We rent cleaning machines to supermarkets, warehouses and contractors, and our hirers can't find night staff. We need a floor scrubber that an operator walks over a route once and that then repeats it alone, 300 a year.

1. Scrub a path at least 550 mm wide in one pass without leaving a stripe, and leave the floor dry enough to walk on, in bends too.
2. Use the 13-inch pads we stock (330 mm across, 25 mm thick, 82 mm centre hole). Hirers change them without tools. Total pad load adjustable from 20 to 50 kg.
3. Carry 65 L of clean water and hold 65 L of dirty.
4. Run 2.5 hours on a charge at about 1,500 W. Our chargers give 24 V and 25 A through SB50 plugs, and have ten hours overnight.
5. Travel at 1 m/s or more, and climb 8% ramps with the clean water full and the pads off the floor.
6. Stop for people, obstacles and stair edges; meet IEC 60335-2-72 and IEC 63327. A dead machine must still be pushable.
7. At most 1,350 mm long, 1,250 mm high and 350 kg with batteries but no water. Pass a 1,200 mm opening ready to work, and a 900 mm door with wide parts taken off.
8. Two lashing points for our vans, each good for 1,000 N along the machine and 500 N outward.
9. Expect wet floors, detergent, door sills taken at speed and knocks against racking. Damaged outer parts must be replaceable singly. Depot staff must reach batteries and main electrics without tools.
10. Purchase price under 20,000 dollars, with no more than 80,000 dollars of tooling in all.

The maker is a sheet-metal fabricator with a small machine shop. It has no stamping press, and its deburring tumbler takes only small parts.

---

**What a careless hirer puts on the wheels**

In normal work one load of water moves from clean to dirty, so the machine weighs 310 + 65 = 375 kg. But someone will refill before emptying, and then it is 440 kg, or 4,320 N. For sills and tail lifts I double that.

I put the pads ahead, two driven wheels in the middle and the squeegee behind, with casters at nose and rear. One steered drive wheel in the nose would save a motor, but with the batteries near the middle the nose carries too little weight to grip on a wet ramp. The ramp also asks for 3,680 N × (0.08 + 0.015 for rolling) = 350 N. A 250 W motor at 3,000 rpm through 28:1 gives 20 Nm, or 200 N at a 200 mm wheel. Two give 400 N; one would fall short. They turn at 107 rpm, which is 1.12 m/s. The spring brakes hold 2 Nm × 28 = 56 Nm a wheel, 1,120 N together, against a slope pull of 294 N.

At the foot of an 8% ramp the floor under the rear casters, 206 mm behind the axle, stands 16 mm high relative to the frame. Rigid casters would lift the drive wheels. Mine ride on sprung arms that yield 17 mm.

Each wheel's middle is 86 mm outboard of the middle of its hanger plate. With both tanks full, doubled weight and nothing on the nose caster, a wheel bears (8,630 − 930) / 2 = 3,850 N, which bends the frame with 331 Nm. A 130 mm strip of the 6 mm floor pan alone would see 331,000 / 780 = 424 MPa, far past mild steel's 235. So a 5 mm cross beam, 116 mm deep, ties both hangers and both spines. Where the spine slots leave 72 mm of it, it would see 77 MPa if it carried the whole moment.

Wheels and brushes share one bearing unit: a 20 mm stainless spindle in two bearings behind a lip seal, in a turned aluminium housing. At doubled weight the outer bearing of a wheel sees 3,850 × 74 / 28 = 10 kN. A ball bearing 6204 has a static rating near 6.6, so a hard drop would dent it there, and sills are daily work. The outer one is therefore a roller bearing NJ 204, which has the same outside size and a static rating near 22, and whose rib keeps the spindle from sliding out. The inner one is a 6204. Four alike per machine make 1,200 a year, and the depot stocks one spare.

**Scrubbing without a stripe, drying in a bend**

One stocked pad is too narrow, and two side by side leave a strip between them. I stagger them by 88 mm along the machine, so that they can stand 320 mm apart and overlap by 10 mm. The path is 650 mm. At 27 kg a pad and a friction of 0.5, each needs 265 N × 0.5 × 0.115 m = 15 Nm; the gearmotors are rated at 17.

The pad driver hangs on three magnets and is turned by three pins, so it pulls off by hand. Driver and pad are 53 mm high and slide out under the raised skirt, at 84 mm.

The deck hangs on parallel arms. Its actuator doesn't press on it directly, since a worn pad or a dip would then change the load. It moves a yoke between four springs of 6.4 N/mm, 26 N/mm together. Seven millimetres either way add or take 18 kg from the deck's own 36 kg or so. The 100 mm stroke covers 64 mm of lift and 10 mm of float, and leaves 26 mm toward the floor, part of which follows the pads' wear.

A fixed squeegee would miss water in bends, because the pads swing wide ahead of the axle. Mine trails on an arm that swings 30° each way, and is about 990 mm wide over its end rollers. A rope lifts it and goes slack when it is down, so it follows the floor. The arm's slots open to the rear, so a caught squeegee can pull free. The curved bar is sand cast in aluminium: a pattern is cheap, and the bosses come in one piece with the bar.

**Tanks as bodywork**

A steel body with loose tanks inside would need covers as well, and would rust. I make the two tanks the body, one above the other. Both are rotationally moulded in polyethylene. Injection moulds of this size would eat the tooling budget, and the hollow shapes would still need a welded seam. The process asks for generous corners and lets fixing points stray by about 1%, so brackets get slots or wide holes under broad washers. Threaded inserts sit in blind bosses and pierce no wall.

The lower tank wraps round the batteries. The upper one hinges on the left and tilts 80° on a gas stay, once emptied. The batteries then lie open; the fuse box has a shield over its studs, and the drivers sit lower, behind the batteries. Captive screws that turn by hand hold this shield and the console's cover, since plain ones would need a key. At 0.14 bar of suction its flat floor would overload the plastic, so two steel channels part it in three.

Nose cover, bumper, handle case and panel housing are vacuum formed in ABS and screwed on. Frame parts are laser cut, bent, welded in a jig and powder coated. Small loose ones can be tumbled; the pan, cross beam and console, too large for that, have their edges brushed to 0.25 mm. Spines, outriggers, deck plate and the other large sheets need the same, which isn't drawn yet.

**Power, eyes and wiring**

Four 6 V, 200 Ah gel blocks give 24 V. Lithium would be lighter, but the mass limit leaves room for 124 kg of lead, the price favours it, and close to the axle it helps grip. Usual work draws about 63 A: 160 usable Ah / 63 = 2.5 h. Refilling 160 Ah at 25 A takes 6.4 h plus the slow tail of the charge.

A laser scanner looks out between bumper and nose cover, a second one and two ultrasonic sensors sit under a hood, and four more ultrasonic sensors watch nose and flanks. Two floor-drop sensors meet the floor 700 mm ahead of the nose caster's wheel; stopping from 1.12 m/s takes 0.17 m for 0.15 s of delay and 0.39 m of braking at 1.6 m/s² on a wet floor. Down an 8% ramp only 0.82 m/s² is left and it takes 0.93 m, so speed there must be capped at 0.9 m/s, which isn't provided for yet. Stop button, bumper edge, scanner field and drop sensors all open one contactor in automatic work, and the brakes fall in. If its contacts weld, none of them stops the machine, so a second contactor must sit in series, with both monitored; room for it has to be found. The model that follows has neither this nor the further drop sensors and the new place for the drivers that I name below, and it can't be released before these, the speed cap and the inner wheel bearing are settled. A T-handle pulls both brakes off for pushing.

Looms run under the pan beside the spines, with slack at the deck and across the tank hinge. Stretch hoses follow the tank as it tilts.

Assembly runs from the welded frame through drives, casters and deck to the lower tank, console and batteries. Covers, upper tank and squeegee come last.

**Where it stands against the list**

- Path: met on straight runs, 650 mm. In left-hand bends of about 0.8 to 2 m radius the leading right pad swings out, the overlap is used up and a stripe of up to 2 mm can stay. The route program breaks such a bend into short straights and, between stops, turns tighter than 0.6 m, where the pads overlap by more than 6 mm; this costs time and has to be tried. Drying, in bends too: to be tested.
- Pads without tools: met. Pad load: 18 to 54 kg by calculation; to be weighed.
- Water: about 66 L clean to the filler's rim by estimate, too close to 65 to count as met; to be measured. Dirty side: missed by estimate, with about 60 L up to its full switch. A stem 30 mm longer should bring it past 65 and still trip below the float shut-off; to be measured too.
- Run time: 2.5 h with no margin, and only if the blocks give their 200 Ah at 63 A. Lead rated over 5 or 20 hours gives less, so the maker's discharge curve must confirm it, or the blocks must grow; then to be tested, as is overnight charging.
- Speed: met at rated motor speed, 1.12 m/s. Ramp: torque suffices at 375 kg; grip on a wet ramp to be tested. With both tanks full it needs 410 N, just over the rating.
- Repeating a taught route: to be tested. Stopping and both standards: missed, since one welded contactor defeats every stop, and the drop sensors look only straight ahead near the middle, blind to an edge alongside or in a bend. More of them must go toward the flanks; to be tested once these and the second contactor are in. Pushing when dead: provided for by the T-handle; effort to be tested.
- Size: met. It is about 1,200 mm long, 1,225 with the squeegee fully swung, and 1,090 high, where 1,350 and 1,250 are allowed. The squeegee sweeps 1,025 mm of the 1,200 mm opening; without it the machine is 782 wide, for a 900 mm door. Its hose clip needs a screwdriver.
- Mass: met by calculation, 310 kg against 350.
- Lashing: to be pull-tested. The plate behind each lug sees about 150 MPa at its weld by calculation, but I haven't worked out the floor pan around it.
- Wet floors, detergent, sills and knocks: to be tested, sills only once the inner wheel bearing named below is settled. Alkaline cleaners can craze the polycarbonate lid and hood, so the permitted ones have to be listed. Single outer parts: met for the covers; a holed tank is a bigger job. Access: met for the batteries, once the upper tank is empty; missed for the main electrics, since the drivers sit behind the batteries. They need a place clear of them, which has to be worked out. The stud shield and the console's cover come loose by hand; how far the cover draws back on its hoses and the grips' lead is to be tried.
- Price and tooling: not costed; both need quotes before release. Moulded tanks, formed covers, laser-cut steel and gel batteries serve them.

Weak spots remain. At doubled weight the inner wheel bearing sees 3,850 × 46 / 28 = 6.3 kN against a static rating near 6.6, which leaves next to nothing for side forces; whether it can stay has to be worked out. The squeegee bar's thick bosses get their own risers, and I'll section a first casting. One wire passes very close to the left spine's edge and one water hose to the pan's; each needs a split sleeve there, tied on at both ends, which the model still lacks.

design.py (build123d, millimetres) builds the pieces and their assembly, and ends with product, the parts list, where each made piece names the folder of its shop programs. Its other words: bodies: what moves as one, the first standing still; joins: how the copies of a body hold; joints: a tree, each at 0 in the pose drawn; stops: copies that meet at the end of a range; loops: pins that close a linkage; couples: gears, screws, belts and cables; rolls: how it runs on the floor; springs: their two ends; cables: drawn only; order: each copy with the way it comes from, and how far; show: about six seconds of the product at work; along: threaded on before the wire is fixed; carries: the load of its use; yearly: how many are made in a year; spec: the ratings, loads, sizes and flows of such a product; drives: what moves each axis; tools: tool points with their payload; unit: two parts of one bought reducer or screw; harnesses: wires and cables with their ends, holds and runs, cut to length. Part 1 of 5:

FILE: design.py
"""Autonomous floor scrubber: two moulded tanks on a welded frame, twin pads, trailing squeegee."""
import math
from functools import cache

from build123d import *

# The origin is on the floor under the drive axle; +x is the rear and -y the left side.
FORE, AFT, LEFT, RIGHT, DOWN, UP = (Vector(v) for v in ((-1, 0, 0), (1, 0, 0), (0, -1, 0), (0, 1, 0), (0, 0, -1), (0, 0, 1)))
SIDES = (-1, 1)
CUT, KEEP = Mode.SUBTRACT, Mode.INTERSECT
CLEAR = {3: 3.4, 4: 4.5, 5: 5.5, 6: 6.6, 8: 9, 12: 12.5}
PITCH = {3: 0.5, 4: 0.7, 5: 0.8, 6: 1, 8: 1.25, 10: 1.5, 12: 1.75}
END_PLAY, WELD_PLAY = 0.2, 1.4  # between machined faces, and across a span of welded, coated plates
BITE, SQUEEZE, PRESS = 0.2, 0.8, 0.06  # oversize of what is pressed into plastic, of rubber in a moulded pocket (a side), and of bushes and grooved pins
DOWEL_D, DOWEL_HOLE, MAGNET_D, GLUE_GAP = 8, 7.96, 12, 0.1
WASHER, FLOOR_WASHER, BROAD_WASHER, END_WASHER, WIDE_WASHER = (6.4, 12, 1.6), (6.4, 18, 1.6), (6.6, 22, 2), (8.4, 28, 3), (10.5, 28, 2)  # bore, diameter, thickness
EDGE_BREAK = 0.25  # brushed onto the cut edges of sheets that are too large for the tumbler
SINK_D = 13.44  # countersink for ISO 10642 M6
HAND_SCREW_D = 7  # press-in sleeve of the captive screws that turn by hand
PIN_GROOVE, GRIP_GROOVE = (8, 1.05), (12, 1.35)  # root and width for E-clips, DIN 6799

# Tanks
TANK_WALL, RECOVERY_WALL, TANK_EDGE, TANK_COVE, CREASE_R = 6, 7, 10, 6, 16
CORNER_SHARE = 0.85  # of the wall comes off an edge's radius inside, as the powder gathers in corners
NOSE_X, TAIL_X, BODY_Y, NOSE_R, NOSE_CORNER = -695, 320, 305, 480, 170
CHIN_X, CHIN_Z, FLANK_Z, LEG_X, LEG_Z = -474, 520, 345, -141, 170
SEAM_X, SEAM_Z, SEAM_GAP, SEAM_LEAN = -322, 666, 4, 29
# Roof rows: x, height of the ridge, height at the flank, roundness of the ridge
ROOF = ((-730, 680, 585, 0.8), (-640, 754, 642, 0.8), (-550, 828, 680, 0.7), (-450, 910, 700, 0.55), (-350, 978, 722, 0.65), (-250, 1018, 748, 0.9),
        (-150, 1044, 778, 1.2), (-50, 1068, 814, 1.3), (50, 1084, 857, 1.4), (150, 1091, 903, 1.4), (250, 1090, 950, 1.4), (350, 1085, 998, 1.4))
VISOR = ((-690, 640, 500, 0.6), (-640, 724, 576, 0.6), (-590, 788, 626, 0.58), (-540, 836, 660, 0.55), (-490, 875, 684, 0.56), (-430, 912, 702, 0.62), (-370, 942, 715, 0.66))
BROW_Z, BROW_SLOPE = 827, 15  # the flat under the sensor hood
LID_X, LID_Z, LID_SLOPE, LID_L, LID_HALF, LID_PROUD = -146, 922, 19, 252, (184, 166), -3
SEAL_BULB, SEAL_WALL, SEAL_GRIP, MOUTH_FRAME_T = 4, 1.5, 8, 5
# Two channels reach from end wall to end wall and part the floor in three; at 0.14 bar it bears 7 MPa, and each insert 230 N
BEAM_AT, BEAM, BEAM_T, BEAM_PITCH = (6, 110), (50, 604, 25), 4, 80
# Slots and wide holes take up the 1% of their span by which a tank's inserts stray
BEAM_SLOT, LOOSE_HOLE, EAR_HOLE, STRIP_HOLE, LAMP_HOLE, FOOT_HOLE = 14, 10, 8, 8.5, 8, 7.5
TANK_Z = SEAM_Z + SEAM_GAP
SOLE, HEEL, KNEE_Z, SHOULDER, SHOULDER_LEAN = (110, 112), (292, 130), 420, (TAIL_X, 852), 38
SCOOP_AT, SCOOP_R = (-176, 0, 1082), 70
MOUTH = (-30, 184, 210, 30)  # recovery tank opening: middle x, length, width, corner
WELL_Y, TUNNEL_Z, ARCH_Z, SHELF_X, SHELF_Z = 254, 464, 494, -318, 582
WEB_X, WEB_Z = (-190, -138), 364  # the clean tank's lowest cross wall
LAMP_AT, LAMP_SIZE = (-223, 616), (135, 44, 10)
OVAL_AT, OVAL_SIZE = (10, 461), (148, 52)
NICHE_X, NICHE_Y, NICHE_Z, HEADLAMP_Z, HEADLAMP_Y = -630, 90, 608, 562, 64
HINGE_X, HINGE_L, HINGE_SCREW_Y = (-192, 72), 120, -279
TANK_OPENS = 80
FILLER_AT, BULGE_R, BULGE_Z, SCALLOP_R, SCALLOP_Z = (246, 300), 48, 490, 52, 800
FINGER_X, FINGER_SIZE, SIGHT_Z = -6, (110, 22, 24), 615
CRADLE_X, CRADLE_W, TANK_HOLE = 260, 44, 14  # the wide holes take up the moulding's scatter and its growth with heat

# Formed covers
COVER_T, SCRAP, RIM_GAP = 3, 10, 0.2  # wall, the rim that is trimmed off, and the gap under a rim
DRAFT, NOSE_DRAFT = 3, 1.5  # the nose's covers are open at the back, and need less
BAND_X, BAND_Y, BAND_Z = (-665, -642), 298, (268, 335, 516)
BUMPER_X, BUMPER_R, BUMPER_Z, BUMPER_END = -690, 520, (65, 205), -488
BAND_END, BEZEL_X, BEZEL_H, SIDE_COVER_H = CHIN_X - 5, -690, 28, 10
SIDE_COVER = (-308, 259, 322, 162)  # middle x and z, length, height
EYE_AT, EYE_D, EYE_RISE, EYE_SPLAY, BEACON_X = (-548, 80, 830), 52, 30, 25, -358
COWL_D, COWL_FLARE, COWL_EDGE, COWL_COVE = 66, 45, 10, 6  # the hump round each eye: its face, half angle and radii
SONAR_Y, SONAR_Z, SONAR_D = 190, 150, 18

PAN_T, PAN_Z, PAN_Y, PAN_X, REAR_X = 6, 196, 249, -136, 326
FLOOR_Z, WALL_X = PAN_Z + PAN_T, REAR_X - PAN_T
SPINE_Y, SPINE_T, PLATE_T, HEAVY_T, UNIT_T = 80, 5, 6, 8, 10
BULKHEAD_X, BULKHEAD_Y, BULKHEAD_Z = -560, 170, BUMPER_Z[1] - COVER_T - PAN_T
RIGGER_T, RIGGER_Y, RIGGER_Z = 5, 296, BAND_Z[0] + COVER_T
RIGGER_TOP = RIGGER_Z + RIGGER_T
BRIDGE_Z = 482
CROSS_X, CROSS_Z, CROSS_LAND = -62, 80, 6  # the cross beam's front face and lower edge, and the hangers' land for its welds
LOOM_WAY, SLOT_PLAY = (112, 166), 0.25  # the inner corner of its notches for the looms, and the play of its slots on the spines
RELIEF_D, RELIEF_Z = 20, 162  # each slot ends in a hole, which keeps the welds off the spine's lower edge
TIE_DOWN_Y, TIE_DOWN_HEAD = 243, 70
BATTERY, BATTERY_X, BATTERY_GAP, POLE_Y, TRAY_H = (190, 244, 254), 71, 10, 85, 36  # 6 V block, DIN 43598
BATTERY_Z = FLOOR_Z + COVER_T
BATTERY_TOP = BATTERY_Z + BATTERY[2]
POLE_Z, LINK_L, LINK_T, STUD_H = BATTERY_TOP + 6, BATTERY[1] - 2 * POLE_Y, 3, 44

# Wheels, and the bearing unit that wheels and brushes share
WHEEL_D, WHEEL_W, HUB_D, HANGER_Y = 200, 50, 160, 196
SPINDLE_D, BEARING_D, BEARING_W = 20, 47, 14  # 6204 and NJ 204
FLANGE_D, FLANGE_T, BOLT_CIRCLE, PILOT_D, PILOT_L = 100, 10, 82, 56, 5
HUB_Z = (56, 94)
KEY_W, KEY_L, KEY_DEPTH, KEYWAY_TO, KEY_Z = 6, 25, 3.5, 12.8, (-21, 75)  # DIN 6885
CASTER_D, CASTER_H, CASTER_TRAIL, CASTER_HOLES = 100, 128, 32, (80, 60)  # EN 12532 plate
CASTER_X, CASTER_Y = 174, 150  # swung any way, the rear wheels clear the squeegee at its full swing
CASTERS = ((CASTER_X, -CASTER_Y), (CASTER_X, CASTER_Y), (-595, 0))
# The rear casters ride on sprung arms, so that the drive wheels keep their load at the foot of a ramp.
# The arms pivot ahead of the axle: the pair bears 930 N going forward and 1190 N with the casters swung round
CASTER_PIVOT_X, CHEEK_Y, CASTER_SPRING_AT, BUMP_SIZE, LIMIT_L = -84, 244, (185, 218), (35, 35), 70
CASTER_BEAM, CASTER_BEAM_X, CASTER_BEAM_Y, CASTER_BEAM_HOLE = (20, 30, 2), (CASTER_PIVOT_X - 17, 156), 224, 22.25  # box section: width, height, wall
CASTER_ARM_TOP, SPRING_PAD_Z = CASTER_H + HEAVY_T, PAN_Z - HEAVY_T
CASTER_SPRING, CASTER_SPRING_L = {"wire": 4.5, "outer": 47, "active_coils": 3.5, "free_length": 84.5}, SPRING_PAD_Z - CASTER_ARM_TOP

# Scrub deck
DECK_X, DECK_Z, DECK_R, DECK_Y, DECK_LIFT = -320, 120, 172, 215, 64
DECK_TOP = DECK_Z + UNIT_T
DECK_STROKE = 100  # what lift and float leave of the actuator's stroke follows the pads' wear
PATH_W, PAD_D, PAD_T, PAD_HOLE = 650, 330, 25, 82  # 13 inch floor pads
PAD_Y, STAGGER = (PATH_W - PAD_D) / 2, 44  # the right pad leads and the left one trails, so that their tracks overlap by 10
DRIVER_D, DRIVER_T, PAD_SCREW_R, PAD_SCREW_Z = PAD_D - 2, 20, 31, 17
CLUTCH_D, CLUTCH_R, CLUTCH_Z = 98, 36, PAD_T + DRIVER_T + HEAVY_T
FEED_R, FEED_D, GROOVE_W, GROOVE_DEPTH = 65, 12, 18, 10  # water groove of the pad driver
HOOD_Z, HOOD_H, SKIRT_Z, SKIRT_T, RIVET_Z = 45, 44, (20, 68), 3, 52
PIN_D, BUSH_D, ARM_L, ARM_Y, ARM_Z, LUG_X = 10, 12, 160, 56, (205, 285), -385
ARM_DROP = math.degrees(math.asin(DECK_LIFT / 2 / ARM_L))
ARM_X = LUG_X - ARM_L * math.cos(math.radians(ARM_DROP))
ARM_TUBE_D, ARM_TUBE_L = 22, 2 * (SPINE_Y - 1) - WELD_PLAY
LUG_Y = ARM_Y - 1 - WELD_PLAY / 2
SPRING_L, YOKE_H, YOKE_W, SLEEVE_FLANGE, POST_X, FLOAT = 32, 20, 36, 2, 36, 10
DECK_SPRING = {"wire": 2.4, "outer": 24, "active_coils": 4.5, "free_length": 44}  # the float spans pad loads of 18 to 54 kg
UPPER_SPRING = SPRING_L + YOKE_H + 2 * SLEEVE_FLANGE
YOKE_Z = DECK_TOP + (SPRING_L + UPPER_SPRING) / 2
CLEVIS_W, CLEVIS_H, CLEVIS_HOLE = 36, 28, 20

# Squeegee
BLADE_X, BLADE_R, BLADE_SPAN, BLADE_T, STRAP_T = 370, 1140, 25, 3, 1.5
BAR_W, BAR_H, BAR_TOP = 45, 30, 58
BLADE_SET, PLUG_SEAT = 3, 18  # in work the blades lie over, and the bar sinks by the set onto its wheels
BLADE_BOLTS, GUIDE_ANGLE, SUPPORT_ANGLE, KNOB_ANGLE = (-22, -17, -11, -5, 5, 11, 17, 22), 24, 14, 3
CARRIER_X, CARRIER_Z, SWING_X, SWING = 75, 108, 150, 30
CARRIER_TOP = CARRIER_Z + HEAVY_T
ROPE_X, ROPE_SLACK, ROPE_PULL, HOIST_Z = WALL_X - CLEVIS_H, 10, 38, (245, 440)
BUFFER_X, BUFFER_D, TAIL_HALF = 108, 26, 12
STOP_POST_D = 20
# A spring from the swing arm to the carrier's tail centres the squeegee with 8 Nm a radian; raised, its weight turns it aside with 2
CENTRING_X, CENTRING_Z, CENTRING_SPRING = (205, 310), 87, {"wire": 2.5, "outer": 20, "active_coils": 18, "free_length": 78}
BUFFER_Y = (BUFFER_D / 2 + TAIL_HALF + (SWING_X - BUFFER_X) * math.sin(math.radians(SWING))) / math.cos(math.radians(SWING))

# Console
CONSOLE_X, CONSOLE_Y, CONSOLE_Z, BAY_Z = 430, 160, (156, 868), 350
CONSOLE_T, BACK_T, BACK_GAP, HOSE_BRACKET_T, GRIP_BRACKET_T = 4, 3, 1.5, 5, 4
DESK_X = REAR_X + CONSOLE_T
GRIP_X, GRIP_Z, GRIP_Y, GRIP_TURN, GRIP_SHAFT_D = 465, 780, (28, 88), 25, 16
GRIP_SPRING = {"wire": 1.4, "outer": 13, "active_coils": 12, "free_length": 38}
CASE_X, CASE_Y, CASE_Z = 498, 104, (662, 850)
CASE_GAP = 0.8  # under its rim, so that the handle case seats on its pillars
PANEL_X, PANEL_Y, PANEL_Z = (380, 495), 138, 970
PANEL_MID, PANEL_BOARD, PANEL_BOARD_Z, PANEL_FOOT = (445, -20), (74, 180), 954, CONSOLE_Z[1] + PLATE_T
KEYS = ((422, 26), (454, 26), (438, 10), (438, 42), (468, 48), (468, -26), (468, -54), (468, -82))  # arrows, record, suction, water, brush
DISPLAY_AT, DISPLAY_SIZE, KEY_D, SELECTOR_Y, BUTTON_HOLE = (433, -54), (36, 76), 12, 100, 22.5  # IEC 60947 panel hole
STOP_AT, STOP_CAP, STOP_H = (362, 728), (54, 88), 28
HOSE_X, HOSE_Y, HOSE_Z, HOSE_D = 462, 205, 615, 44
PEG_X, PEG_Y, PEG_Z, CLIP_Z = 442, -(BODY_Y + WELL_Y) / 2, (175, 504), (290, 490)
STOPPER_D, STOPPER_R, STOPPER_LEG, STOPPER_SOCKET = 44, 48, 62, 18
BOARD_T, STANDOFF_L, CONTROL_BOARD, SENSOR_BOARD = 1.6, 10, (180, 150), (200, 110)

INLET_AT, FAN_AT, DRAIN_AT, FULL_SWITCH_AT = (26, 40), (-74, 0), (244, -HOSE_Y), (70, -160)
INLET_PIPE, FAN_PIPE, ELBOW_HOLE = (40, 2.5, 300), (50, 3, 250), 33  # pipes: diameter, wall, length
OUTLET_Y, OUTLET_Z, FEED_X, FEED_Z, VALVE_X, EMPTY_SWITCH_AT = (BODY_Y + WELL_Y) / 2, 205, -162, 300, -206, (150, 400)
TEE_X, NOZZLE_L, BARB_BORE, DRAIN_BORE = -255, 76, 5.5, 10
BOWL_D, STRAINER_PORT = 44, 46
CONDUIT_AT, CONDUIT_D = (-446, 45), 25
EXHAUST_AT, EXHAUST_Z, EXHAUST_DROP = (-232, 48), (240, SHELF_Z + 4), 48  # a pipe through the clean tank lets the air out under the machine
STAY_X, STAY_Y = -276, (215, -175)


def tan(angle):
    return math.tan(math.radians(angle))


def polar(radius, angle, z=0):
    return Vector(radius * math.cos(math.radians(angle)), radius * math.sin(math.radians(angle)), z)


def at(point, way=UP, across=None):
    """The place whose z runs along way, and whose x runs along across."""
    return Plane(Vector(point), x_dir=across, z_dir=way).location


def grid(middle, a, b):
    """The four corners middle +- a +- b."""
    return [Vector(middle) + Vector(a) * i + Vector(b) * j for i in SIDES for j in SIDES]


def pair(middle, a):
    return [Vector(middle) + Vector(a) * i for i in SIDES]


def seam_x(z):
    return SEAM_X - (z - SEAM_Z) * tan(SEAM_LEAN)


def on_blade(angle, z, out=0):
    return Vector(BLADE_X - BLADE_R, 0, 0) + polar(BLADE_R + out, angle, z)


# Features

def block(x, y, z, mode=Mode.ADD, r=0, along=Axis.Z):
    """A box between limits, or centred where one number gives its size, with its edges along one axis rounded."""
    low, high = zip(*(sorted(v) if isinstance(v, tuple) else (-v / 2, v / 2) for v in (x, y, z)))
    box = Solid.make_box(*(b - a for a, b in zip(low, high)), Plane(low))
    add(box.fillet(r, box.edges().filter_by(along)) if r else box, mode=mode)


def rods(points, way, d, length, mode=Mode.ADD):
    add([Solid.make_cylinder(d / 2, length, Plane(Vector(p), z_dir=way)) for p in points], mode=mode)


def holes(points, way, d, depth):
    """Holes that enter at the points."""
    rods([Vector(p) - Vector(way).normalized() * 2 for p in points], way, d, depth + 2, CUT)


def outline(points, inset=0):
    """A face through corners (u, v) or (u, v, radius), with its sides moved to their left by inset."""
    corners = [Vector(*p[:2]) for p in points]
    edges, ends = [], []
    for k, p in enumerate(points):
        a, b = (corners[k] - corners[k - 1]).normalized(), (corners[(k + 1) % len(points)] - corners[k]).normalized()
        turn = math.atan2(a.cross(b).Z, a.dot(b))
        corner = corners[k] + Vector(-a.Y - b.Y, a.X + b.X) * (inset / (1 + a.dot(b)))
        run = (p[2] - inset * math.copysign(1, turn)) * abs(math.tan(turn / 2)) if len(p) > 2 else 0
        ends.append((corner - a * run, corner + b * run))
        if run:
            edges.append(Edge.make_tangent_arc(ends[-1][0], a, ends[-1][1]))
    edges += [Edge.make_line(ends[k - 1][1], ends[k][0]) for k in range(len(ends)) if (ends[k - 1][1] - ends[k][0]).length > 1e-6]
    face = Face(Wire(edges))
    return face if face.normal_at().Z > 0 else -face


def both_sides(half):
    """A whole outline from its half at negative v."""
    return [*half, *((p[0], -p[1], *p[2:]) for p in reversed(half))]


def bent(path, t, r):
    """The section of a sheet that lies to the left of path, with inside bend radius r."""
    points = [Vector(*p) for p in path]
    ways = [(b - a).normalized() for a, b in zip(points, points[1:])]
    near, far = [], []
    for p, a, b in zip(points, ways[:1] + ways, ways + ways[-1:]):
        q = p + Vector(-a.Y - b.Y, a.X + b.X) * (t / (1 + a.dot(b)))
        turn = a.cross(b).Z
        radii = ((r + t,), (r,)) if turn > 1e-6 else ((r,), (r + t,)) if turn < -1e-6 else ((), ())
        near.append((p.X, p.Y, *radii[0]))
        far.append((q.X, q.Y, *radii[1]))
    return outline(near + far[::-1])


def prism(face, axis, start, end):
    """A face drawn in y-z, x-z or x-y, extruded along the third axis."""
    plane, way = {"x": (Plane.YZ, AFT), "y": (Plane.XZ, RIGHT), "z": (Plane.XY, UP)}[axis]
    return Solid.extrude(Pos(way * start) * (plane * face), way * (end - start))


def pad(face, axis, start, end, mode=Mode.ADD):
    add(prism(face, axis, start, end), mode=mode)


def turned(profile, mode=Mode.ADD):
    """Revolves corners (diameter, z) about z."""
    revolve(Plane.XZ * outline([(p[0] / 2, *p[1:]) for p in profile]), Axis.Z, mode=mode)


def hexagon(flats, z0, z1, mode=Mode.ADD):
    pad(outline([tuple(polar(flats / math.sqrt(3), 60 * k))[:2] for k in range(6)]), "z", z0, z1, mode)


def oblong(length, width, r, inset=0):
    return outline([(i * length / 2, j * width / 2, r) for i, j in ((-1, -1), (1, -1), (1, 1), (-1, 1))], inset)


def bow(front, half, crown, corner, back, inset=0):
    """A plan with a crowned front, round corners and straight flanks."""
    front, half, crown, corner = front + inset, half - inset, crown - inset, corner - inset
    a = math.asin((half - corner) / (crown - corner))
    x1, y1, x2 = front + crown * (1 - math.cos(a)), crown * math.sin(a), front + crown - (crown - corner) * math.cos(a)
    edges = [Edge.make_three_point_arc((x1, y1), (front, 0), (x1, -y1)), Edge.make_line((back, -half), (back, half))]
    for s in SIDES:
        edges += [Edge.make_tangent_arc((x2, s * half), FORE, (x1, s * y1)), Edge.make_line((x2, s * half), (back, s * half))]
    return Face(Wire(edges))


@cache
def roof(rows, inset):
    """A ridge with straight flanks and a round top, or the surface that lies inset under it."""
    if inset:
        skin, steps = roof(rows, 0), [k / 24 for k in range(25)]
        depth = inset * math.copysign(1, skin.normal_at().Z)
        points = [[skin.position_at(u, v) - skin.normal_at(u, v) * depth for v in steps] for u in steps]
    else:
        points = [[Vector(x, BODY_Y * k / 7, ridge - (ridge - flank) * (math.hypot(k / 7, c) - c) / (math.hypot(1, c) - c)) for k in range(-8, 9)]
                  for x, ridge, flank, c in rows]
    return Face.make_surface_from_array_of_points(points, tol=0.02, min_deg=3)


def sharp(part):
    """The edges at which two faces meet at an angle."""
    sides = {}
    for face in part.faces():
        for edge in face.edges():
            sides.setdefault(edge, []).append(face)
    return [e for e, f in sides.items() if len(f) == 2 and f[0].normal_at(e @ 0.5).get_angle(f[1].normal_at(e @ 0.5)) > 5]


def break_edges(builder, t, size):
    """Chamfers both sides of the outline of a sheet that is t thick."""
    if size:
        skins = [f for f in builder.faces() if 2 * f.area / f.outer_wire().length > t]
        rims = {e for f in skins for e in f.outer_wire().edges()}
        chamfer([e for e in sharp(builder.part) if e in rims], size)


def top_edges(builder):
    return builder.faces().sort_by(Axis.Z)[-1].outer_wire().edges()


# Places that several pieces share

def on_roof(rows, x, y):
    point, normal = roof(rows, 0).find_intersection_points(Axis((x, y, 0), UP))[0]
    return at(point, normal * math.copysign(1, normal.Z), RIGHT.cross(normal * math.copysign(1, normal.Z)))


def spot(place, x=0, y=0, z=0):
    return (place * Pos(x, y, z)).position


def way_of(place, x=0, y=0, z=1):
    return spot(place, x, y, z) - place.position


def places(points, way):
    return [at(p, way) for p in points]


def drilled(groups, depth):
    """Holes that go in against the z of each place; a group is (places, diameter)."""
    add([seat * Solid.make_cylinder(d / 2, depth + 2, Plane((0, 0, -depth))) for seats, d in groups for seat in seats], mode=CUT)


def bores(seats, d, depth):
    drilled([(seats, d)], depth)


def raised(seats, z):
    return [seat * Pos(0, 0, z) for seat in seats]


def within(seats, points):
    return [seat * Pos(Vector(p)) for seat in seats for p in points]


def board_holes(size):
    return grid((0, 0), (size[0] / 2 - 6, 0), (0, size[1] / 2 - 6))


FLIP = Rot(180, 0, 0)
LID = Pos(LID_X, 0, LID_Z) * Rot(0, -LID_SLOPE, 0)
BROW = Pos(seam_x(BROW_Z), 0, BROW_Z) * Rot(0, -BROW_SLOPE, 0)
EYES = [Pos(EYE_AT[0], s * EYE_AT[1], EYE_AT[2]) * Rot(0, 0, -s * EYE_SPLAY) * Rot(0, EYE_RISE - 90, 0) for s in SIDES]
BEACON = on_roof(ROOF, BEACON_X, 0)
BEACON_HOLES, BEACON_FOOT = pair((0, 0), (32, 0)), 8
BEACON_SCREWS = within([BEACON], BEACON_HOLES)
BEACON_WAY = (BEACON.position.Z - TANK_Z) / way_of(BEACON).Z  # its conduit runs square to the roof, down to the tank's floor
BEACON_CONDUIT_L = round(BEACON_WAY) + 10
KEEPER_T, KEEPERS = 1.5, raised([on_roof(VISOR, -460, s * 112) for s in SIDES], -COVER_T - GLUE_GAP)
HOOD_MAGNET_T, HOOD_MAGNETS = 3, raised(KEEPERS, -KEEPER_T)
NOSE_COVER, BUMPER, DECK_HOOD = at((0, 0, BAND_Z[2]), DOWN, AFT), Pos(0, 0, BUMPER_Z[0]), Pos(DECK_X, 0, HOOD_Z)
HANDLE_CASE, PANEL_HOUSING = at((CONSOLE_X, 0, CASE_Z[0]), AFT, UP), Pos(0, 0, PANEL_FOOT)
STRIP = at((TAIL_X - 20 * tan(SHOULDER_LEAN), 0, SHOULDER[1] + 20), (1, 0, tan(SHOULDER_LEAN)), RIGHT)
STRIP_SCREWS, STRIP_T = within([STRIP], pair((0, 0), (120, 0))), 10
STRIP_SEATS = raised(STRIP_SCREWS, STRIP_T)
FILLER, VENT = Pos(*FILLER_AT, SEAM_Z), at((seam_x(805), -100, 805), (1, 0, tan(SEAM_LEAN)))  # the vent lets the nose's air out into the seam
UPPER_SCANNER, SENSOR_CARRIER = BROW * Pos(-55, 0, 3), BROW * Rot(0, 0, 90)
BROW_SCREWS = within([BROW], pair((-68, 0), (0, 35)))
MOUTH_SCREWS = within([LID], grid((LID_L / 2, 0), (80, 0), (0, 126)))
HINGES = [Pos(x, -BODY_Y, SEAM_Z + SEAM_GAP / 2) for x in HINGE_X]
HINGE_HOLES = [(x, BODY_Y + HINGE_SCREW_Y) for x in (-42, 0, 42)]
HINGE_SCREWS = within(HINGES, HINGE_HOLES)
RESTS = [Pos(x, -HINGE_SCREW_Y, SEAM_Z) for x in HINGE_X]
REST_SCREWS = within(RESTS, pair((0, 0), (42, 0)))
HEADLAMP = at((NICHE_X, 0, HEADLAMP_Z), FORE, LEFT)
HEADLAMP_SCREWS = within([HEADLAMP], pair((0, 0), (HEADLAMP_Y, 0)))
SOLE_SLOPE = (HEEL[1] - SOLE[1]) / (HEEL[0] - SOLE[0])
CRADLES = [at((CRADLE_X, s * OUTLET_Y, SOLE[1] + (CRADLE_X - SOLE[0]) * SOLE_SLOPE), (SOLE_SLOPE, 0, -1), RIGHT * s) for s in SIDES]
# The clean tank stands on the bulkhead, the pan's front flange and two cradles; two rubber cushions steady its flanks
CUSHIONS, CUSHION_T = [at((286, s * WELL_Y, 520), LEFT * s) for s in SIDES], WELL_Y - PAN_Y
TANK_BOLTS = places(pair((-590, 0, CHIN_Z), (0, 140)), DOWN) + CRADLES
TANK_SEATS = raised(TANK_BOLTS + raised(CUSHIONS, CUSHION_T), PAN_T)
OUTLETS = [at((LEG_X, s * OUTLET_Y, OUTLET_Z), FORE, LEFT * s) for s in SIDES]
HEEL_SLOPE = (TAIL_X - HEEL[0]) / (KNEE_Z - HEEL[1])
DRAIN_SPUD = at((HEEL[0] + (PEG_Z[0] - HEEL[1]) * HEEL_SLOPE, PEG_Y, PEG_Z[0]), (1, 0, -HEEL_SLOPE))
SIGHT_ELBOWS = [at(DRAIN_SPUD.position + RIGHT * 2 * OUTLET_Y, way_of(DRAIN_SPUD), (HEEL_SLOPE, 0, 1)), at((TAIL_X, OUTLET_Y, SIGHT_Z), AFT, DOWN)]
DRAIN_PEG = at((TAIL_X, PEG_Y, PEG_Z[1]), AFT)
LEVEL_SWITCHES = [at((WEB_X[0], *EMPTY_SWITCH_AT), FORE), at((*FULL_SWITCH_AT, TANK_Z), DOWN)]
FAN = at((*FAN_AT, TANK_Z), DOWN, AFT)
FAN_EARS, EAR_H = [polar(83, a) for a in (60, 180, 300)], 7
ELBOWS = [Pos(*DRAIN_AT, TANK_Z), Pos(*INLET_AT, TANK_Z)]
ELBOW_SCREWS = [seat * FLIP for seat in within(ELBOWS, pair((0, 0), (0, ELBOW_HOLE)))]
BEAMS, BEAM_HOLES = [at((BEAM_AT[0], s * BEAM_AT[1], TANK_Z), DOWN, RIGHT) for s in SIDES], [(0, (k - 3.5) * BEAM_PITCH) for k in range(8)]
BEAM_SCREWS = within(BEAMS, BEAM_HOLES)
BEAM_SEATS, EAR_SEATS = raised(BEAM_SCREWS, BEAM_T), raised(within([FAN], FAN_EARS), EAR_H)

PADS = [Pos(DECK_X - s * STAGGER, s * PAD_Y) for s in SIDES]
# Bearing units: left and right wheel, left and right brush; z runs from the plate toward the work
UNITS = [*(at((0, s * HANGER_Y, WHEEL_D / 2), RIGHT * s, AFT) for s in SIDES), *(at(spot(seat, z=DECK_Z), DOWN, AFT) for seat in PADS)]
WHEELS, BRUSHES = UNITS[:2], UNITS[2:]
UNIT_BOLTS, GEAR_SCREWS = ([polar(BOLT_CIRCLE / 2, a) for a in angles] for angles in (range(45, 360, 90), (90, 270)))
PAD_SCREWS, DRIVE_PINS, CLUTCH_MAGNETS = ([polar(r, first + a) for a in (0, 120, 240)] for r, first in ((PAD_SCREW_R, 60), (CLUTCH_R, 0), (CLUTCH_R, 90)))
CASTER_PLATE = grid((0, 0, CASTER_H), (CASTER_HOLES[1] / 2, 0), (0, CASTER_HOLES[0] / 2))
CASTER_BOLTS = [seat * FLIP for seat in within([Pos(c) for c in CASTERS], CASTER_PLATE)]
CASTER_SPAN, CASTER_PIVOT_Z = (SPINE_Y + SPINE_T, CHEEK_Y - PLATE_T), CASTER_ARM_TOP + CASTER_BEAM[1] / 2
CASTER_TUBE_L = CASTER_SPAN[1] - CASTER_SPAN[0] - 2 - WELD_PLAY
CASTER_PIVOTS = pair((CASTER_PIVOT_X, 0, CASTER_PIVOT_Z), (0, sum(CASTER_SPAN) / 2))
SPRING_PADS = places(pair((CASTER_SPRING_AT[0], 0, SPRING_PAD_Z), (0, CASTER_SPRING_AT[1])), DOWN)
LUGS = [at((126, s * TIE_DOWN_Y, 0), RIGHT * s, FORE * s) for s in SIDES]
LUG_HOLES, LUG_T = pair((0, 182), (TIE_DOWN_HEAD / 2 - 12, 0)), HEAVY_T

# Deck and squeegee
LUG_Z = [z - DECK_LIFT / 2 for z in ARM_Z]
PIVOTS = [*((ARM_X, 0, z) for z in ARM_Z), (CARRIER_X, 0, CARRIER_Z - ARM_TUBE_D / 2)]
STAY_ENDS = [Vector(STAY_X, STAY_Y[0], SHELF_Z + CLEVIS_H), Vector(STAY_X, STAY_Y[1], TANK_Z - CLEVIS_H)]
STAY_L = (STAY_ENDS[1] - STAY_ENDS[0]).length
STAY_STROKE = (spot(HINGES[0] * Rot(TANK_OPENS, 0, 0) * HINGES[0].inverse(), *STAY_ENDS[1]) - STAY_ENDS[0]).length - STAY_L
STAY = at(STAY_ENDS[0], STAY_ENDS[1] - STAY_ENDS[0], AFT)
CLEVISES = [at((DECK_X, 0, BRIDGE_Z), DOWN, AFT), at((WALL_X, 0, HOIST_Z[1]), FORE, UP), at((STAY_X, STAY_Y[0], SHELF_Z), UP, LEFT), at((STAY_X, STAY_Y[1], TANK_Z), DOWN, LEFT)]
CLEVIS_SCREWS = within(CLEVISES, pair((0, 0), (CLEVIS_HOLE, 0)))
# Pins: the place under the head, and the length that they grip
FRAME_GRIP, DECK_GRIP, CASTER_GRIP = (span + WELD_PLAY - END_PLAY for span in (2 * (SPINE_Y + SPINE_T), 2 * (ARM_Y + PLATE_T), CHEEK_Y - SPINE_Y))
CLEVIS_GRIP = CLEVIS_W + 0.5
FRAME_PINS = raised(places(PIVOTS, LEFT), (FRAME_GRIP + END_PLAY) / 2)
DECK_PINS = raised(places([(LUG_X, 0, z) for z in LUG_Z], LEFT), (DECK_GRIP + END_PLAY) / 2)
CLEVIS_PINS = raised([*(c * at((0, 0, CLEVIS_H), RIGHT) for c in CLEVISES), at((DECK_X, 0, YOKE_Z), LEFT)], CLEVIS_W / 2)
CASTER_PINS = [at((CASTER_PIVOT_X, s * (CHEEK_Y + WELD_PLAY / 2), CASTER_PIVOT_Z), RIGHT * s) for s in SIDES]
# E-clips, each with its gap toward the way that it is pushed on
PIN_CLIPS = [at(spot(seat, z=-grip - END_PLAY - 1), way_of(seat), push) for seat, grip, push in
             zip(FRAME_PINS + DECK_PINS + CLEVIS_PINS + CASTER_PINS, [FRAME_GRIP] * 3 + [DECK_GRIP] * 2 + [CLEVIS_GRIP] * 5 + [CASTER_GRIP] * 2,
                 (FORE, FORE, UP, DOWN, DOWN, AFT, AFT, DOWN, UP, DOWN, UP, UP))]
BUSHES = [*(at(Vector(p) + RIGHT * s * ARM_TUBE_L / 2, RIGHT * s) for p in PIVOTS for s in SIDES),
          *(at((LUG_X, s * LUG_Y, z), RIGHT * s) for z in LUG_Z for s in SIDES),
          *(at(p + RIGHT * s * CASTER_TUBE_L / 2, RIGHT * s) for p in CASTER_PIVOTS for s in SIDES)]
POSTS = places(pair((DECK_X, 0, DECK_TOP), (POST_X, 0)), UP)
HOOD_SCREWS = places([(DECK_X + s * x, s * y, DECK_Z) for s in SIDES for x, y in ((78, 76), (40, 208), (-24, 223), (-86, 82))], DOWN)
NOZZLES = [at(spot(seat, *polar(FEED_R, angle, DECK_TOP)), UP, LEFT * s) for seat, s, angle in zip(PADS, SIDES, (70, 0))]
SKEW = math.degrees(math.atan2(STAGGER, PAD_Y))
SKIRTS = [Pos(DECK_X, 0) * Rot(0, 0, a) for a in (180, 0)]
SKIRT_RIVETS = [at(Vector(middle) + polar(DECK_R + SKIRT_T, a, RIVET_Z), polar(1, a))
                for middle, angles in (((STAGGER, -PAD_Y), (5,)), ((STAGGER / 2, -PAD_Y / 2), (SKEW,)), ((0, 100), (0,)), ((0, DECK_Y), (5, 50, 95, 140)), ((-STAGGER, PAD_Y), (175,))) for a in angles]
SQUEEGEE = Pos(BLADE_X - BLADE_R, 0)
BLADE_CLAMP = BAR_W / 2 + BLADE_T + STRAP_T
BLADE_SEATS = [at(on_blade(a, BAR_TOP - BAR_H / 2, -BLADE_CLAMP), polar(-1, a), polar(1, a + 90)) for a in BLADE_BOLTS]
GUIDES, KNOBS = ([Pos(on_blade(s * a, BAR_TOP)) for s in SIDES] for a in (GUIDE_ANGLE, KNOB_ANGLE))
SUPPORTS = [Pos(on_blade(s * SUPPORT_ANGLE, BAR_TOP)) for s in SIDES]
SUPPORT_HOLES, SUPPORT_X, SUPPORT_D = pair((0, 0), (0, 12)), 54, 40
SUPPORT_Z = SUPPORT_D / 2 + BLADE_SET
BUFFERS = places(pair((BUFFER_X, 0, CARRIER_Z), (0, BUFFER_Y)), DOWN)

# Nose
SCANNER = Pos(-608, 0, 325)
SCANNER_SCREWS = within([SCANNER], pair((0, 0), (0, 26)))
SCANNER_BRACKET_SCREWS = places(pair((BULKHEAD_X - PAN_T, 0, 355), (0, 26)), FORE)
# The floor-drop sensors look ahead through the laser slot and meet the floor 700 ahead of the nose caster's wheel.
# From 1.12 m/s, 0.15 s of delay and 1.6 m/s2 on a wet floor take 560
CLIFF_AT, CLIFF_DIP, CLIFF_SIZE = (-618, 48, 302), 25, (44, 24, 16)
CLIFFS = [at((CLIFF_AT[0], s * CLIFF_AT[1], CLIFF_AT[2]), RIGHT * s, (-1, 0, -tan(CLIFF_DIP))) for s in SIDES]
CLIFF_HOLES = pair((0, 0), (12, 0))
CLIFF_SCREWS = within(CLIFFS, CLIFF_HOLES)
BUMPER_SCREWS = places(pair((-648, 0, BUMPER_Z[1]), (0, 110)), UP)
POST_SCREWS, CHIN_SCREWS = (places(pair((x, 0, RIGGER_Z), (0, y)), DOWN) for x, y in ((-512, 270), (-548, 205)))
SIDE_SCREWS = [at((SIDE_COVER[0] + i * 110, s * RIGGER_Y, 305), RIGHT * s) for s in SIDES for i in SIDES]
SONAR_ANGLE = math.degrees(math.asin(SONAR_Y / BUMPER_R))
SONARS = [*(at(Vector(BUMPER_X + BUMPER_R, 0) + polar(BUMPER_R - (SONAR_Z - BUMPER_Z[0]) * tan(NOSE_DRAFT), 180 - s * SONAR_ANGLE, SONAR_Z),
               polar(1, 180 - s * SONAR_ANGLE, tan(NOSE_DRAFT))) for s in SIDES),
          *(at((OVAL_AT[0], s * (BODY_Y - TANK_EDGE + 1), OVAL_AT[1]), RIGHT * s, AFT) for s in SIDES)]
SENSOR_PCB = at((BULKHEAD_X - STANDOFF_L, 0, 440), FORE, LEFT)

# Bought units that two screws hold by their flange: place, and half the screws' spacing
STRAINER, PUMP, VALVE = (Pos(x, y, RIGGER_TOP) * Rot(0, 0, a) for x, y, a in ((-285, 246, 0), (-186, -224, 0), (VALVE_X, -120, 90)))
DRIVERS = [at((WALL_X, s * 150, 380), FORE, LEFT) for s in SIDES]
ISOLATOR, CONTACTOR, DISTRIBUTOR = (at((WALL_X, y, z), FORE, LEFT) for y, z in ((-105, 615), (14, 615), (10, 530)))
CONTROL_PCB = at((REAR_X + STANDOFF_L, 0, 590), AFT, RIGHT)
SENSOR_HOLES, CONTROL_HOLES = board_holes(SENSOR_BOARD) + pair((0, 0), (-17, 49)), board_holes(CONTROL_BOARD) + [Vector(-4, 69), Vector(-12, -52)]
BOARD_SEATS = within([SENSOR_PCB], SENSOR_HOLES) + within([CONTROL_PCB], CONTROL_HOLES)
COMPUTER, SAFETY_UNIT = at((DESK_X, 30, 797), AFT, RIGHT), at((DESK_X, -72, 400), AFT, RIGHT)
CHARGE_SOCKET = at((362, CONSOLE_Y, 710), RIGHT, UP)
STOP_BUTTON, KEY_SWITCH = at((STOP_AT[0], -CONSOLE_Y, STOP_AT[1]), LEFT, AFT), at((STOP_AT[0], CONSOLE_Y, 520), RIGHT, UP)
# A handle in the console's open bay pulls both brakes off by wire ropes, so that a dead machine can be pushed
RELEASE_R, RELEASE_PULL, RELEASE_ROD = 76, 20, 50
RELEASE = at((DESK_X, -84, WHEEL_D / 2 + RELEASE_R), AFT, RIGHT)
BRAKE_LEVERS = [at(spot(seat, z=-166.1), RIGHT, AFT) for seat in WHEELS]
FLANGE = 4
SPANS = {"strainer": 36, "pump": 42, "valve": 24, "driver": 68, "isolator": 43, "contactor": 40, "distributor": 103, "computer": 84, "safety": 52, "socket": 30}


def feet(seats, kind):
    return within(seats, pair((0, 0), (SPANS[kind], 0)))


WATER_SCREWS = [*feet([STRAINER * Pos(0, -18)], "strainer"), *feet([PUMP], "pump"), *feet([VALVE * Pos(0, -15)], "valve")]
POWER_SCREWS = [*feet(DRIVERS, "driver"), *feet([ISOLATOR], "isolator"), *feet([CONTACTOR], "contactor"), *feet([DISTRIBUTOR], "distributor")]
LOGIC_SCREWS = [*feet([COMPUTER], "computer"), *feet([SAFETY_UNIT], "safety"), *feet([CHARGE_SOCKET], "socket")]
ISOLATOR_STUDS, CONTACTOR_STUDS, DISTRIBUTOR_STUDS = ((25, 0), (-25, 0)), ((20, 0), (-20, 0)), ((-24, 11), (-70, 11), (16, 11))
STUDS = raised([*raised(within([ISOLATOR], ISOLATOR_STUDS), LINK_T), *within([CONTACTOR], CONTACTOR_STUDS), *within([DISTRIBUTOR], DISTRIBUTOR_STUDS)], STUD_H)
# Batteries in series: rear left, front left, front right, rear right; plus, then minus of each
BATTERIES = [Pos(BATTERY_X + i * (BATTERY[0] + BATTERY_GAP) / 2, j * BATTERY[1] / 2, BATTERY_Z) * Rot(0, 0, 90 + 90 * i) for i, j in ((1, -1), (-1, -1), (-1, 1), (1, 1))]
POLES = within(BATTERIES, pair((0, 0, POLE_Z - BATTERY_Z), (0, POLE_Y)))
LINKS = [at((a.position + b.position) / 2, way_of(a), b.position - a.position)
         for a, b in ((STUDS[2], STUDS[6]), (STUDS[3], STUDS[4]), (STUDS[1], STUDS[2] * Pos(0, 0, LINK_T)), (POLES[3], POLES[4]))]
TERMINAL_BOLTS = [seat * Pos(0, 0, LINK_T * bars) for seat, bars in zip(STUDS + POLES, (0, 1, 2, 1, 1, 0, 1, 0, 0, 0, 1, 1, 0, 0, 0))]
BOOTS = [at(seat.position, UP, way) for seat, way in zip(TERMINAL_BOLTS[len(STUDS):], (LEFT, FORE, AFT, RIGHT, LEFT, AFT, FORE, (1, 1, 0)))]
SHIELD_H, SHIELD_POSTS = 65, places([(WALL_X, -44, 590), (WALL_X, 56, 576)], FORE)
TIE_RODS = pair((BATTERY_X, 0), (0, 50))

# Console
CONSOLE_BOLTS = places([(DESK_X, s * 135, z) for s in SIDES for z in (240, 480, 646)], AFT)
LAP_X, BACK_Y = 394, CONSOLE_Y + BACK_GAP + BACK_T
COVER_SCREWS = [at((LAP_X, s * BACK_Y, z), RIGHT * s) for s in SIDES for z in (190, 400, 660, 835)]  # clear of the hoses, so that fingers reach them
GRIPS = [at((GRIP_X, 0, GRIP_Z), RIGHT * s, DOWN) for s in SIDES]  # z runs outward, x down
GRIP_MID, GRIP_STOP_R, LEVER_L, GRIP_SPRING_L = sum(GRIP_Y) / 2, 18, 29, 50
GRIP_STOP = (DOWEL_D + GRIP_STOP_R * math.sin(math.radians(GRIP_TURN))) / math.cos(math.radians(GRIP_TURN))
GRIP_DOWELS = ((GRIP_STOP_R, -GRIP_STOP), (GRIP_STOP_R, GRIP_STOP), (LEVER_L + GRIP_SPRING_L + DOWEL_D / 2, 0))
GRIP_SENSOR_HOLES = pair((0, 0), (20, 0))
GRIP_SCREWS = places([p for s in SIDES for p in grid((CONSOLE_X - BACK_T, s * GRIP_MID, GRIP_Z - 32), (0, 14), (0, 0, 50))], FORE)
CASE_POSTS = places([(CONSOLE_X, 0, z) for z in (690, 812)], AFT)
PANEL_PCB = at((*PANEL_MID, PANEL_BOARD_Z), UP, AFT)
PANEL_HOLES = board_holes(PANEL_BOARD) + pair((0, 16), (PANEL_BOARD[0] / 2 - 6, 0))
PANEL_POSTS = within([Pos(PANEL_MID)], PANEL_HOLES)
PANEL_BOLTS = places(pair((404, 0, PANEL_FOOT), (0, 85)), UP)
HOSE_BRACKETS = [at((CONSOLE_X, s * HOSE_Y, z), AFT, LEFT * s) for s, z in zip(SIDES, CLIP_Z)]
HOSE_BRACKET_HOLES = pair((78, 0), (0, 10))
HOSE_BRACKET_SCREWS = raised([seat * FLIP for seat in within(HOSE_BRACKETS, HOSE_BRACKET_HOLES)], BACK_T)

# Ways for the wiring, by the piece that has them
GROMMET_D, SADDLE_H = 26, 4
DRIVE_WAY_Y, TRUNK_Y, BRUSH_WAY_Y, PAN_TIES = 112, 142, 172, (225, 115, 5, -105)
DRIVE_GLAND, BRUSH_GLAND = at((55, 0, -86), AFT), at((-62, 0, -214), FORE)
DRIVE_MOTORS = [seat * Rot(0, 0, -60 * s) for seat, s in zip(WHEELS, SIDES)]
WALL_WAYS = places([(DESK_X, -132, 578), (DESK_X, 132, 578), (DESK_X, 132, 614)], AFT)
BAY_WAY = at((DESK_X, 136, 180), AFT)
GROMMETS = {
    "Pan": places([(ROPE_X, s * y, FLOOR_Z) for y in (DRIVE_WAY_Y, BRUSH_WAY_Y) for s in SIDES], UP),
    "Spine": [at((FEED_X, s * (SPINE_Y + SPINE_T), z), RIGHT * s) for z in (OUTLET_Z, FEED_Z) for s in SIDES],
    "Left outrigger": [Pos(-455, -215, RIGGER_TOP)],
    "Right outrigger": [Pos(-455, 215, RIGGER_TOP), Pos(-490, 112, RIGGER_TOP)],
    "Bulkhead": [*places([*pair((BULKHEAD_X, 0, 450), (0, 130)), (BULKHEAD_X, 130, 365)], AFT), *places(pair((-592, 0, BULKHEAD_Z + PAN_T), (0, 100)), UP)],
    "Console": [BAY_WAY, *WALL_WAYS],
    "Console floor": [Pos(370, 110, BAY_Z)],
    "Panel base": [Pos(402, 20, PANEL_FOOT)],
    "Console cover": [at((CONSOLE_X, 0, 735), AFT)],
}
# Tie mounts, with x along the cable: self-adhesive on steel, and screwed into inserts on the tanks
TIE_MOUNTS = {
    "Pan": [*(at((x, y, PAN_Z), DOWN, AFT) for y in (-BRUSH_WAY_Y, BRUSH_WAY_Y, TRUNK_Y) for x in PAN_TIES),
            *(at((145, s * DRIVE_WAY_Y, PAN_Z), DOWN, AFT) for s in SIDES), *(at((WALL_X, s * 180, 525), FORE, UP) for s in SIDES)],
    "Left outrigger": [at((x, -245, RIGGER_Z), DOWN, AFT) for x in (-280, -390)],
    "Right outrigger": [at((x, y, RIGGER_Z), DOWN, AFT) for x, y in ((-265, 200), (-390, 245), (-275, 96), (-420, 96))],
    "Spine": [at((DECK_X, s * (SPINE_Y + SPINE_T), 430), RIGHT * s, AFT) for s in SIDES],
    "Bulkhead": [at((BULKHEAD_X - PAN_T, s * 100, 290), FORE, UP) for s in SIDES],
    "Console": [at((DESK_X, y, z), AFT, UP) for y, z in ((102, 460), (102, 680), (-108, 680), (-108, 500))],
}
TANK_MOUNTS = [*(at((x, s * WELL_Y, z), LEFT * s, AFT) for s in SIDES for x, z in ((220, 560), (70, 530), (-90, 590))),
               at((150, -WELL_Y, 600), RIGHT, AFT), at((0, -215, TANK_Z), DOWN, AFT), at((-170, -175, TANK_Z), DOWN, RIGHT)]


def all_of(seats_by_host):
    return [seat for seats in seats_by_host.values() for seat in seats]

# Tanks. Each body is the mould's hollow at inset 0, and the water's room at inset TANK_WALL or RECOVERY_WALL.

@cache
def hull(inset):
    with BuildPart() as p:
        pad(bow(NOSE_X, BODY_Y, NOSE_R, NOSE_CORNER, TAIL_X + 20, inset), "z", 0, 1200)
        extrude(roof(ROOF, inset), 900, dir=UP, mode=CUT)
        fillet([e for e in sharp(p.part) if e.center().Z > SEAM_Z and e.center().X < TAIL_X], CREASE_R - inset)
    return p.part


def capsule(x, y, r, z0, z1, end):
    """An upright round bar with rounded ends, whose seam faces the tank's middle."""
    return Pos(x, y) * Rot(0, 0, -90) * ring((0, z0), (2 * r, z0, end), (2 * r, z1, end), (0, z1))


def flank_windows(inset):
    return [Pos(OVAL_AT) * oblong(*OVAL_SIZE, OVAL_SIZE[1] / 2, inset), Pos(LAMP_AT) * oblong(*LAMP_SIZE, inset)]


@cache
def clean_body(inset):
    side = [(-760, CHIN_Z), (CHIN_X, CHIN_Z, 14), (CHIN_X, FLANK_Z, 16), (LEG_X, FLANK_Z, 24), (LEG_X, LEG_Z, 14), (-84, LEG_Z, 14), (-50, 210, 80), (92, 210, 100),
            (*SOLE, 14), (*HEEL, 16), (TAIL_X, KNEE_Z, 900), (TAIL_X, SEAM_Z, 12), (SEAM_X, SEAM_Z, 44), (seam_x(BROW_Z), BROW_Z, 12),
            (-760, BROW_Z - (760 + seam_x(BROW_Z)) * tan(BROW_SLOPE))]
    well = [(-520, TUNNEL_Z), (DECK_X - 52, TUNNEL_Z, 12), (DECK_X - 42, ARCH_Z, 10), (DECK_X + 42, ARCH_Z, 10), (DECK_X + 52, TUNNEL_Z, 12), (WEB_X[0], TUNNEL_Z, 14),
            (WEB_X[0], WEB_Z, 12), (WEB_X[1], WEB_Z, 12), (WEB_X[1], SHELF_Z, 16), (SHELF_X, SHELF_Z, 16), (SHELF_X, 720), (400, 720), (400, 60), (-520, 60)]
    room = prism(outline(well, inset), "y", -WELL_Y - inset, WELL_Y + inset)
    coves = [e for e in room.edges() if abs(e.center().Y) > WELL_Y - 1 and -500 < e.center().X < 0 and 100 < e.center().Z < 700]
    niche = prism(oblong(200, 2 * NICHE_Y, 14, -inset), "z", 450, NICHE_Z + inset).moved(Pos(NICHE_X - 100, 0))
    bulge = capsule(*FILLER_AT, BULGE_R - inset, BULGE_Z + inset, 760, 30 - inset)  # carries the filler
    edge = TANK_EDGE - CORNER_SHARE * inset
    with BuildPart() as p:
        add([hull(inset), bulge])
        fillet([e for e in sharp(p.part) if e.center().Y > BODY_Y - 10 and abs(e.center().X - FILLER_AT[0]) < BULGE_R + 1], TANK_COVE + inset)
        pad(outline(side, inset), "y", -400, 400, KEEP)
        fillet(sharp(p.part), edge)
        add(room.fillet(TANK_COVE + inset, coves), mode=CUT)
        fillet(sharp(p.part), edge)
        add(niche.fillet(TANK_COVE + inset, top_edges(niche)), mode=CUT)
        for window in flank_windows(-inset):
            pad(window, "y", -400, 400, CUT)
        fillet(sharp(p.part), edge - 1)
    return p.part


@cache
def recovery_body(inset):
    side = [(seam_x(TANK_Z) + SEAM_GAP, TANK_Z, 40), (TAIL_X, TANK_Z, 12), (*SHOULDER, 30), (TAIL_X - 300 * tan(SHOULDER_LEAN), SHOULDER[1] + 300),
            (seam_x(1150) + SEAM_GAP, 1150)]
    seat = [(LID_L + 5, 140), (LID_L, 0, TANK_COVE), (0, 0, TANK_COVE), (-5, 140)]
    scallop = capsule(FILLER_AT[0], BODY_Y + 1, SCALLOP_R + inset, 600, SCALLOP_Z + inset, 40 + inset)  # room over the filler
    length, depth, height = (size + inset for size in FINGER_SIZE)
    recess = Solid.make_box(length + inset, 2 * depth, 2 * height, Plane((FINGER_X - (length + inset) / 2, BODY_Y - depth, TANK_Z - height)))  # by which the tank is tilted
    edge = TANK_EDGE - CORNER_SHARE * inset
    with BuildPart() as p:
        add(hull(inset))
        pad(outline(side, inset), "y", -400, 400, KEEP)
        fillet(sharp(p.part), edge)
        add(LID * prism(outline(seat, inset), "y", -400, 400), mode=CUT)
        fillet(sharp(p.part), edge)
        add([scallop, recess.fillet(TANK_COVE + inset, recess.edges())], mode=CUT)
        add(at(SCOOP_AT, RIGHT, UP) * Solid.make_sphere(SCOOP_R + inset), mode=CUT)  # finger scoop ahead of the lid
        fillet(sharp(p.part), edge - 1.5)
    return p.part


# Formed covers. Each form stands on its rim at z = 0; at inset COVER_T it is the forming tool.

def drafted(plan, z, inset, draft=DRAFT):
    """The plan, a function of its inset, as it stands at height z of a form."""
    return Pos(0, 0, z) * plan(inset + z * tan(draft))


def tub(plan, height, edge, inset):
    with BuildPart() as p:
        loft([drafted(plan, z, inset) for z in (-SCRAP, height - inset)], ruled=True)
        fillet(top_edges(p), edge - inset)
    return p.part


def formed(form, gap=0):
    """The sheet over its tool, trimmed at the rim."""
    add(form(0))
    add(form(COVER_T), mode=CUT)
    block(3000, 3000, (-200, gap), CUT)


@cache
def lid_form(inset):
    with BuildPart() as p:
        loft([drafted(lid_plan, z, inset) for z in (-SCRAP, 150)], ruled=True)
        extrude(LID.inverse() * Pos(0, 0, LID_PROUD) * roof(ROOF, inset), 300, dir=UP, mode=CUT)
        fillet([e for e in sharp(p.part) if e.center().Z > 1 - SCRAP], 6 - inset)
    return p.part


def lid_plan(inset):
    return outline(both_sides([(8, -LID_HALF[0], 20), (LID_L - 8, -LID_HALF[1], 20)]), inset)


def eye_cowl(inset, depth=52):
    """A blunt cone, with its face at z = 0."""
    d = COWL_D - 2 * inset * tan(45 - COWL_FLARE / 2)
    return ring((0, -depth), (d + 2 * (depth - inset) * tan(COWL_FLARE), -depth), (d, -inset, COWL_EDGE - inset), (0, -inset))


@cache
def sensor_hood_form(inset):
    back = [(-800, 600), (seam_x(600) - 2, 600), (seam_x(1000) - 2, 1000), (-800, 1000)]
    with BuildPart() as p:
        block((-270, 60), 560, (-4 * SCRAP, 150))
        add(BROW.inverse() * prism(outline(back, inset), "y", -400, 400), mode=KEEP)
        extrude(BROW.inverse() * roof(VISOR, inset), 400, dir=UP, mode=CUT)
        fillet([e for e in sharp(p.part) if e.center().Z > 0], 6 - inset)
        add([BROW.inverse() * eye * eye_cowl(inset) for eye in EYES])
        fillet([e for e in sharp(p.part) if e.center().Z > 0], COWL_COVE + inset)
        block(900, 900, (-200, -SCRAP), CUT)
    return p.part


@cache
def nose_cover_form(inset):
    """Upside down: the band, then the chin that slopes in to the laser slot."""
    lean = (BAND_X[1] - BAND_X[0]) / (BAND_Z[1] - BAND_Z[0])
    rows = ((-SCRAP, BAND_X[0]), (BAND_Z[2] - BAND_Z[1], BAND_X[0]), (BAND_Z[2] - BAND_Z[0] - inset, BAND_X[1] - inset * lean))
    with BuildPart() as p:
        loft([drafted(lambda i: bow(x, BAND_Y, 700, 120, CHIN_X + 40, i), z, inset, NOSE_DRAFT) for z, x in rows], ruled=True)
        fillet([e for e in top_edges(p) if e.center().X < CHIN_X + 39], 8 - inset)
    return p.part


def bumper_plan(inset):
    return bow(BUMPER_X, BAND_Y, BUMPER_R, 130, BUMPER_END + 40, inset)


@cache
def bumper_form(inset):
    """A band with a flat top, and a post at each end of the laser slot."""
    top, post = BUMPER_Z[1] - BUMPER_Z[0], BAND_Z[0] - BUMPER_Z[0]
    with BuildPart() as p:
        loft([drafted(bumper_plan, z, inset, NOSE_DRAFT) for z in (-SCRAP, post + 10)], ruled=True)
        pad(outline([(-800, -50), (-400, -50), (-400, post), (-530, post, 10), (-540, top, 16), (-800, top)], inset), "y", -400, 400, KEEP)
        fillet([e for e in sharp(p.part) if e.center().Z > top - 10 and e.center().X < BUMPER_END + 39], 8 - inset)
    return p.part


def side_cover_form(inset):
    return tub(lambda i: oblong(*SIDE_COVER[2:], 20, i), SIDE_COVER_H, 8, inset)


def lamp_bezel_form(inset):
    return tub(lambda i: oblong(2 * NICHE_Y - 4, NICHE_Z - CHIN_Z, 10, i), BEZEL_H, 6, inset)


def deck_plan(inset):
    """Round both ends and both pads, with a waist for the nose caster."""
    return outline([(s * x, s * y, r) for s in SIDES for x, y, r in ((0, DECK_Y, 0), (-STAGGER, PAD_Y, 0), (0, 0, 2 * DECK_R))], inset - DECK_R)


@cache
def deck_hood_form(inset):
    """A wall for the skirt, a shoulder, and a raised middle under the deck plate."""
    with BuildPart() as p:
        add(tub(deck_plan, HOOD_H, 14, inset))
        loft([Pos(0, 0, z) * oblong(292, 560, 100, (z - 32) * tan(35) + inset / math.cos(math.radians(35))) for z in (32, DECK_Z - HOOD_Z - inset)], ruled=True)
        fillet(top_edges(p), 10 - inset)
        fillet([e for e in sharp(p.part) if e.center().Z > 0], 5 + inset)
    return p.part


@cache
def handle_case_form(inset):
    """x runs up the console."""
    height, depth = CASE_Z[1] - CASE_Z[0], CASE_X - CONSOLE_X
    with BuildPart() as p:
        loft([drafted(lambda i: Pos(height / 2, 0) * oblong(height, 2 * CASE_Y, 16, i), z, inset) for z in (-SCRAP, depth + 10)], ruled=True)
        pad(outline([(-20, -50), (height + 20, -50), (height + 20, 24), (height - 30, depth, 14), (-20, depth)], inset), "y", -200, 200, KEEP)
        fillet([e for e in sharp(p.part) if e.center().Z > 0], 8 - inset)
    return p.part


@cache
def panel_housing_form(inset):
    height = PANEL_Z - PANEL_FOOT
    with BuildPart() as p:
        loft([drafted(lambda i: outline(both_sides([(PANEL_X[0] + z * tan(7), -PANEL_Y, 18), (PANEL_X[1], -PANEL_Y, 18)]), i), z, inset)
              for z in (-SCRAP, height - inset)], ruled=True)
        fillet(top_edges(p), 8 - inset)
    return p.part


def battery_tray_form(inset):
    """Upside down."""
    return tub(lambda i: oblong(401, 500, 12, i), TRAY_H, 7, inset)


INSERT_D, INSERT_L, RIM_INSERT_L, MELT_ROOM, DOME_R = 12, 13, 10, 3, 5.5  # each pocket is deeper than its insert by the room for the melt
BOSS_ROOT = {TANK_WALL: (0.7, 3, 0.3), RECOVERY_WALL: (0, 2.4, 1)}  # the powder gathers at a boss's root: flare, radius and run-out, by wall
SPUD_D, SWITCH_D, FILLER_D = 16, 22, 64
CLEAN_INSERTS = [*TANK_BOLTS, *CUSHIONS, *CLEVIS_SCREWS[4:6], *HEADLAMP_SCREWS, *BROW_SCREWS, *TANK_MOUNTS[:-2]]
RIM_INSERTS = raised(HINGE_SCREWS, -SEAM_GAP / 2) + REST_SCREWS  # short, so that their bosses clear the lamps' windows
RECOVERY_INSERTS = [*raised([seat * FLIP for seat in HINGE_SCREWS], -SEAM_GAP / 2), *CLEVIS_SCREWS[6:], *within([FAN], FAN_EARS), *ELBOW_SCREWS, *BEAM_SCREWS,
                    *MOUTH_SCREWS, *STRIP_SCREWS, *BEACON_SCREWS, *TANK_MOUNTS[-2:]]
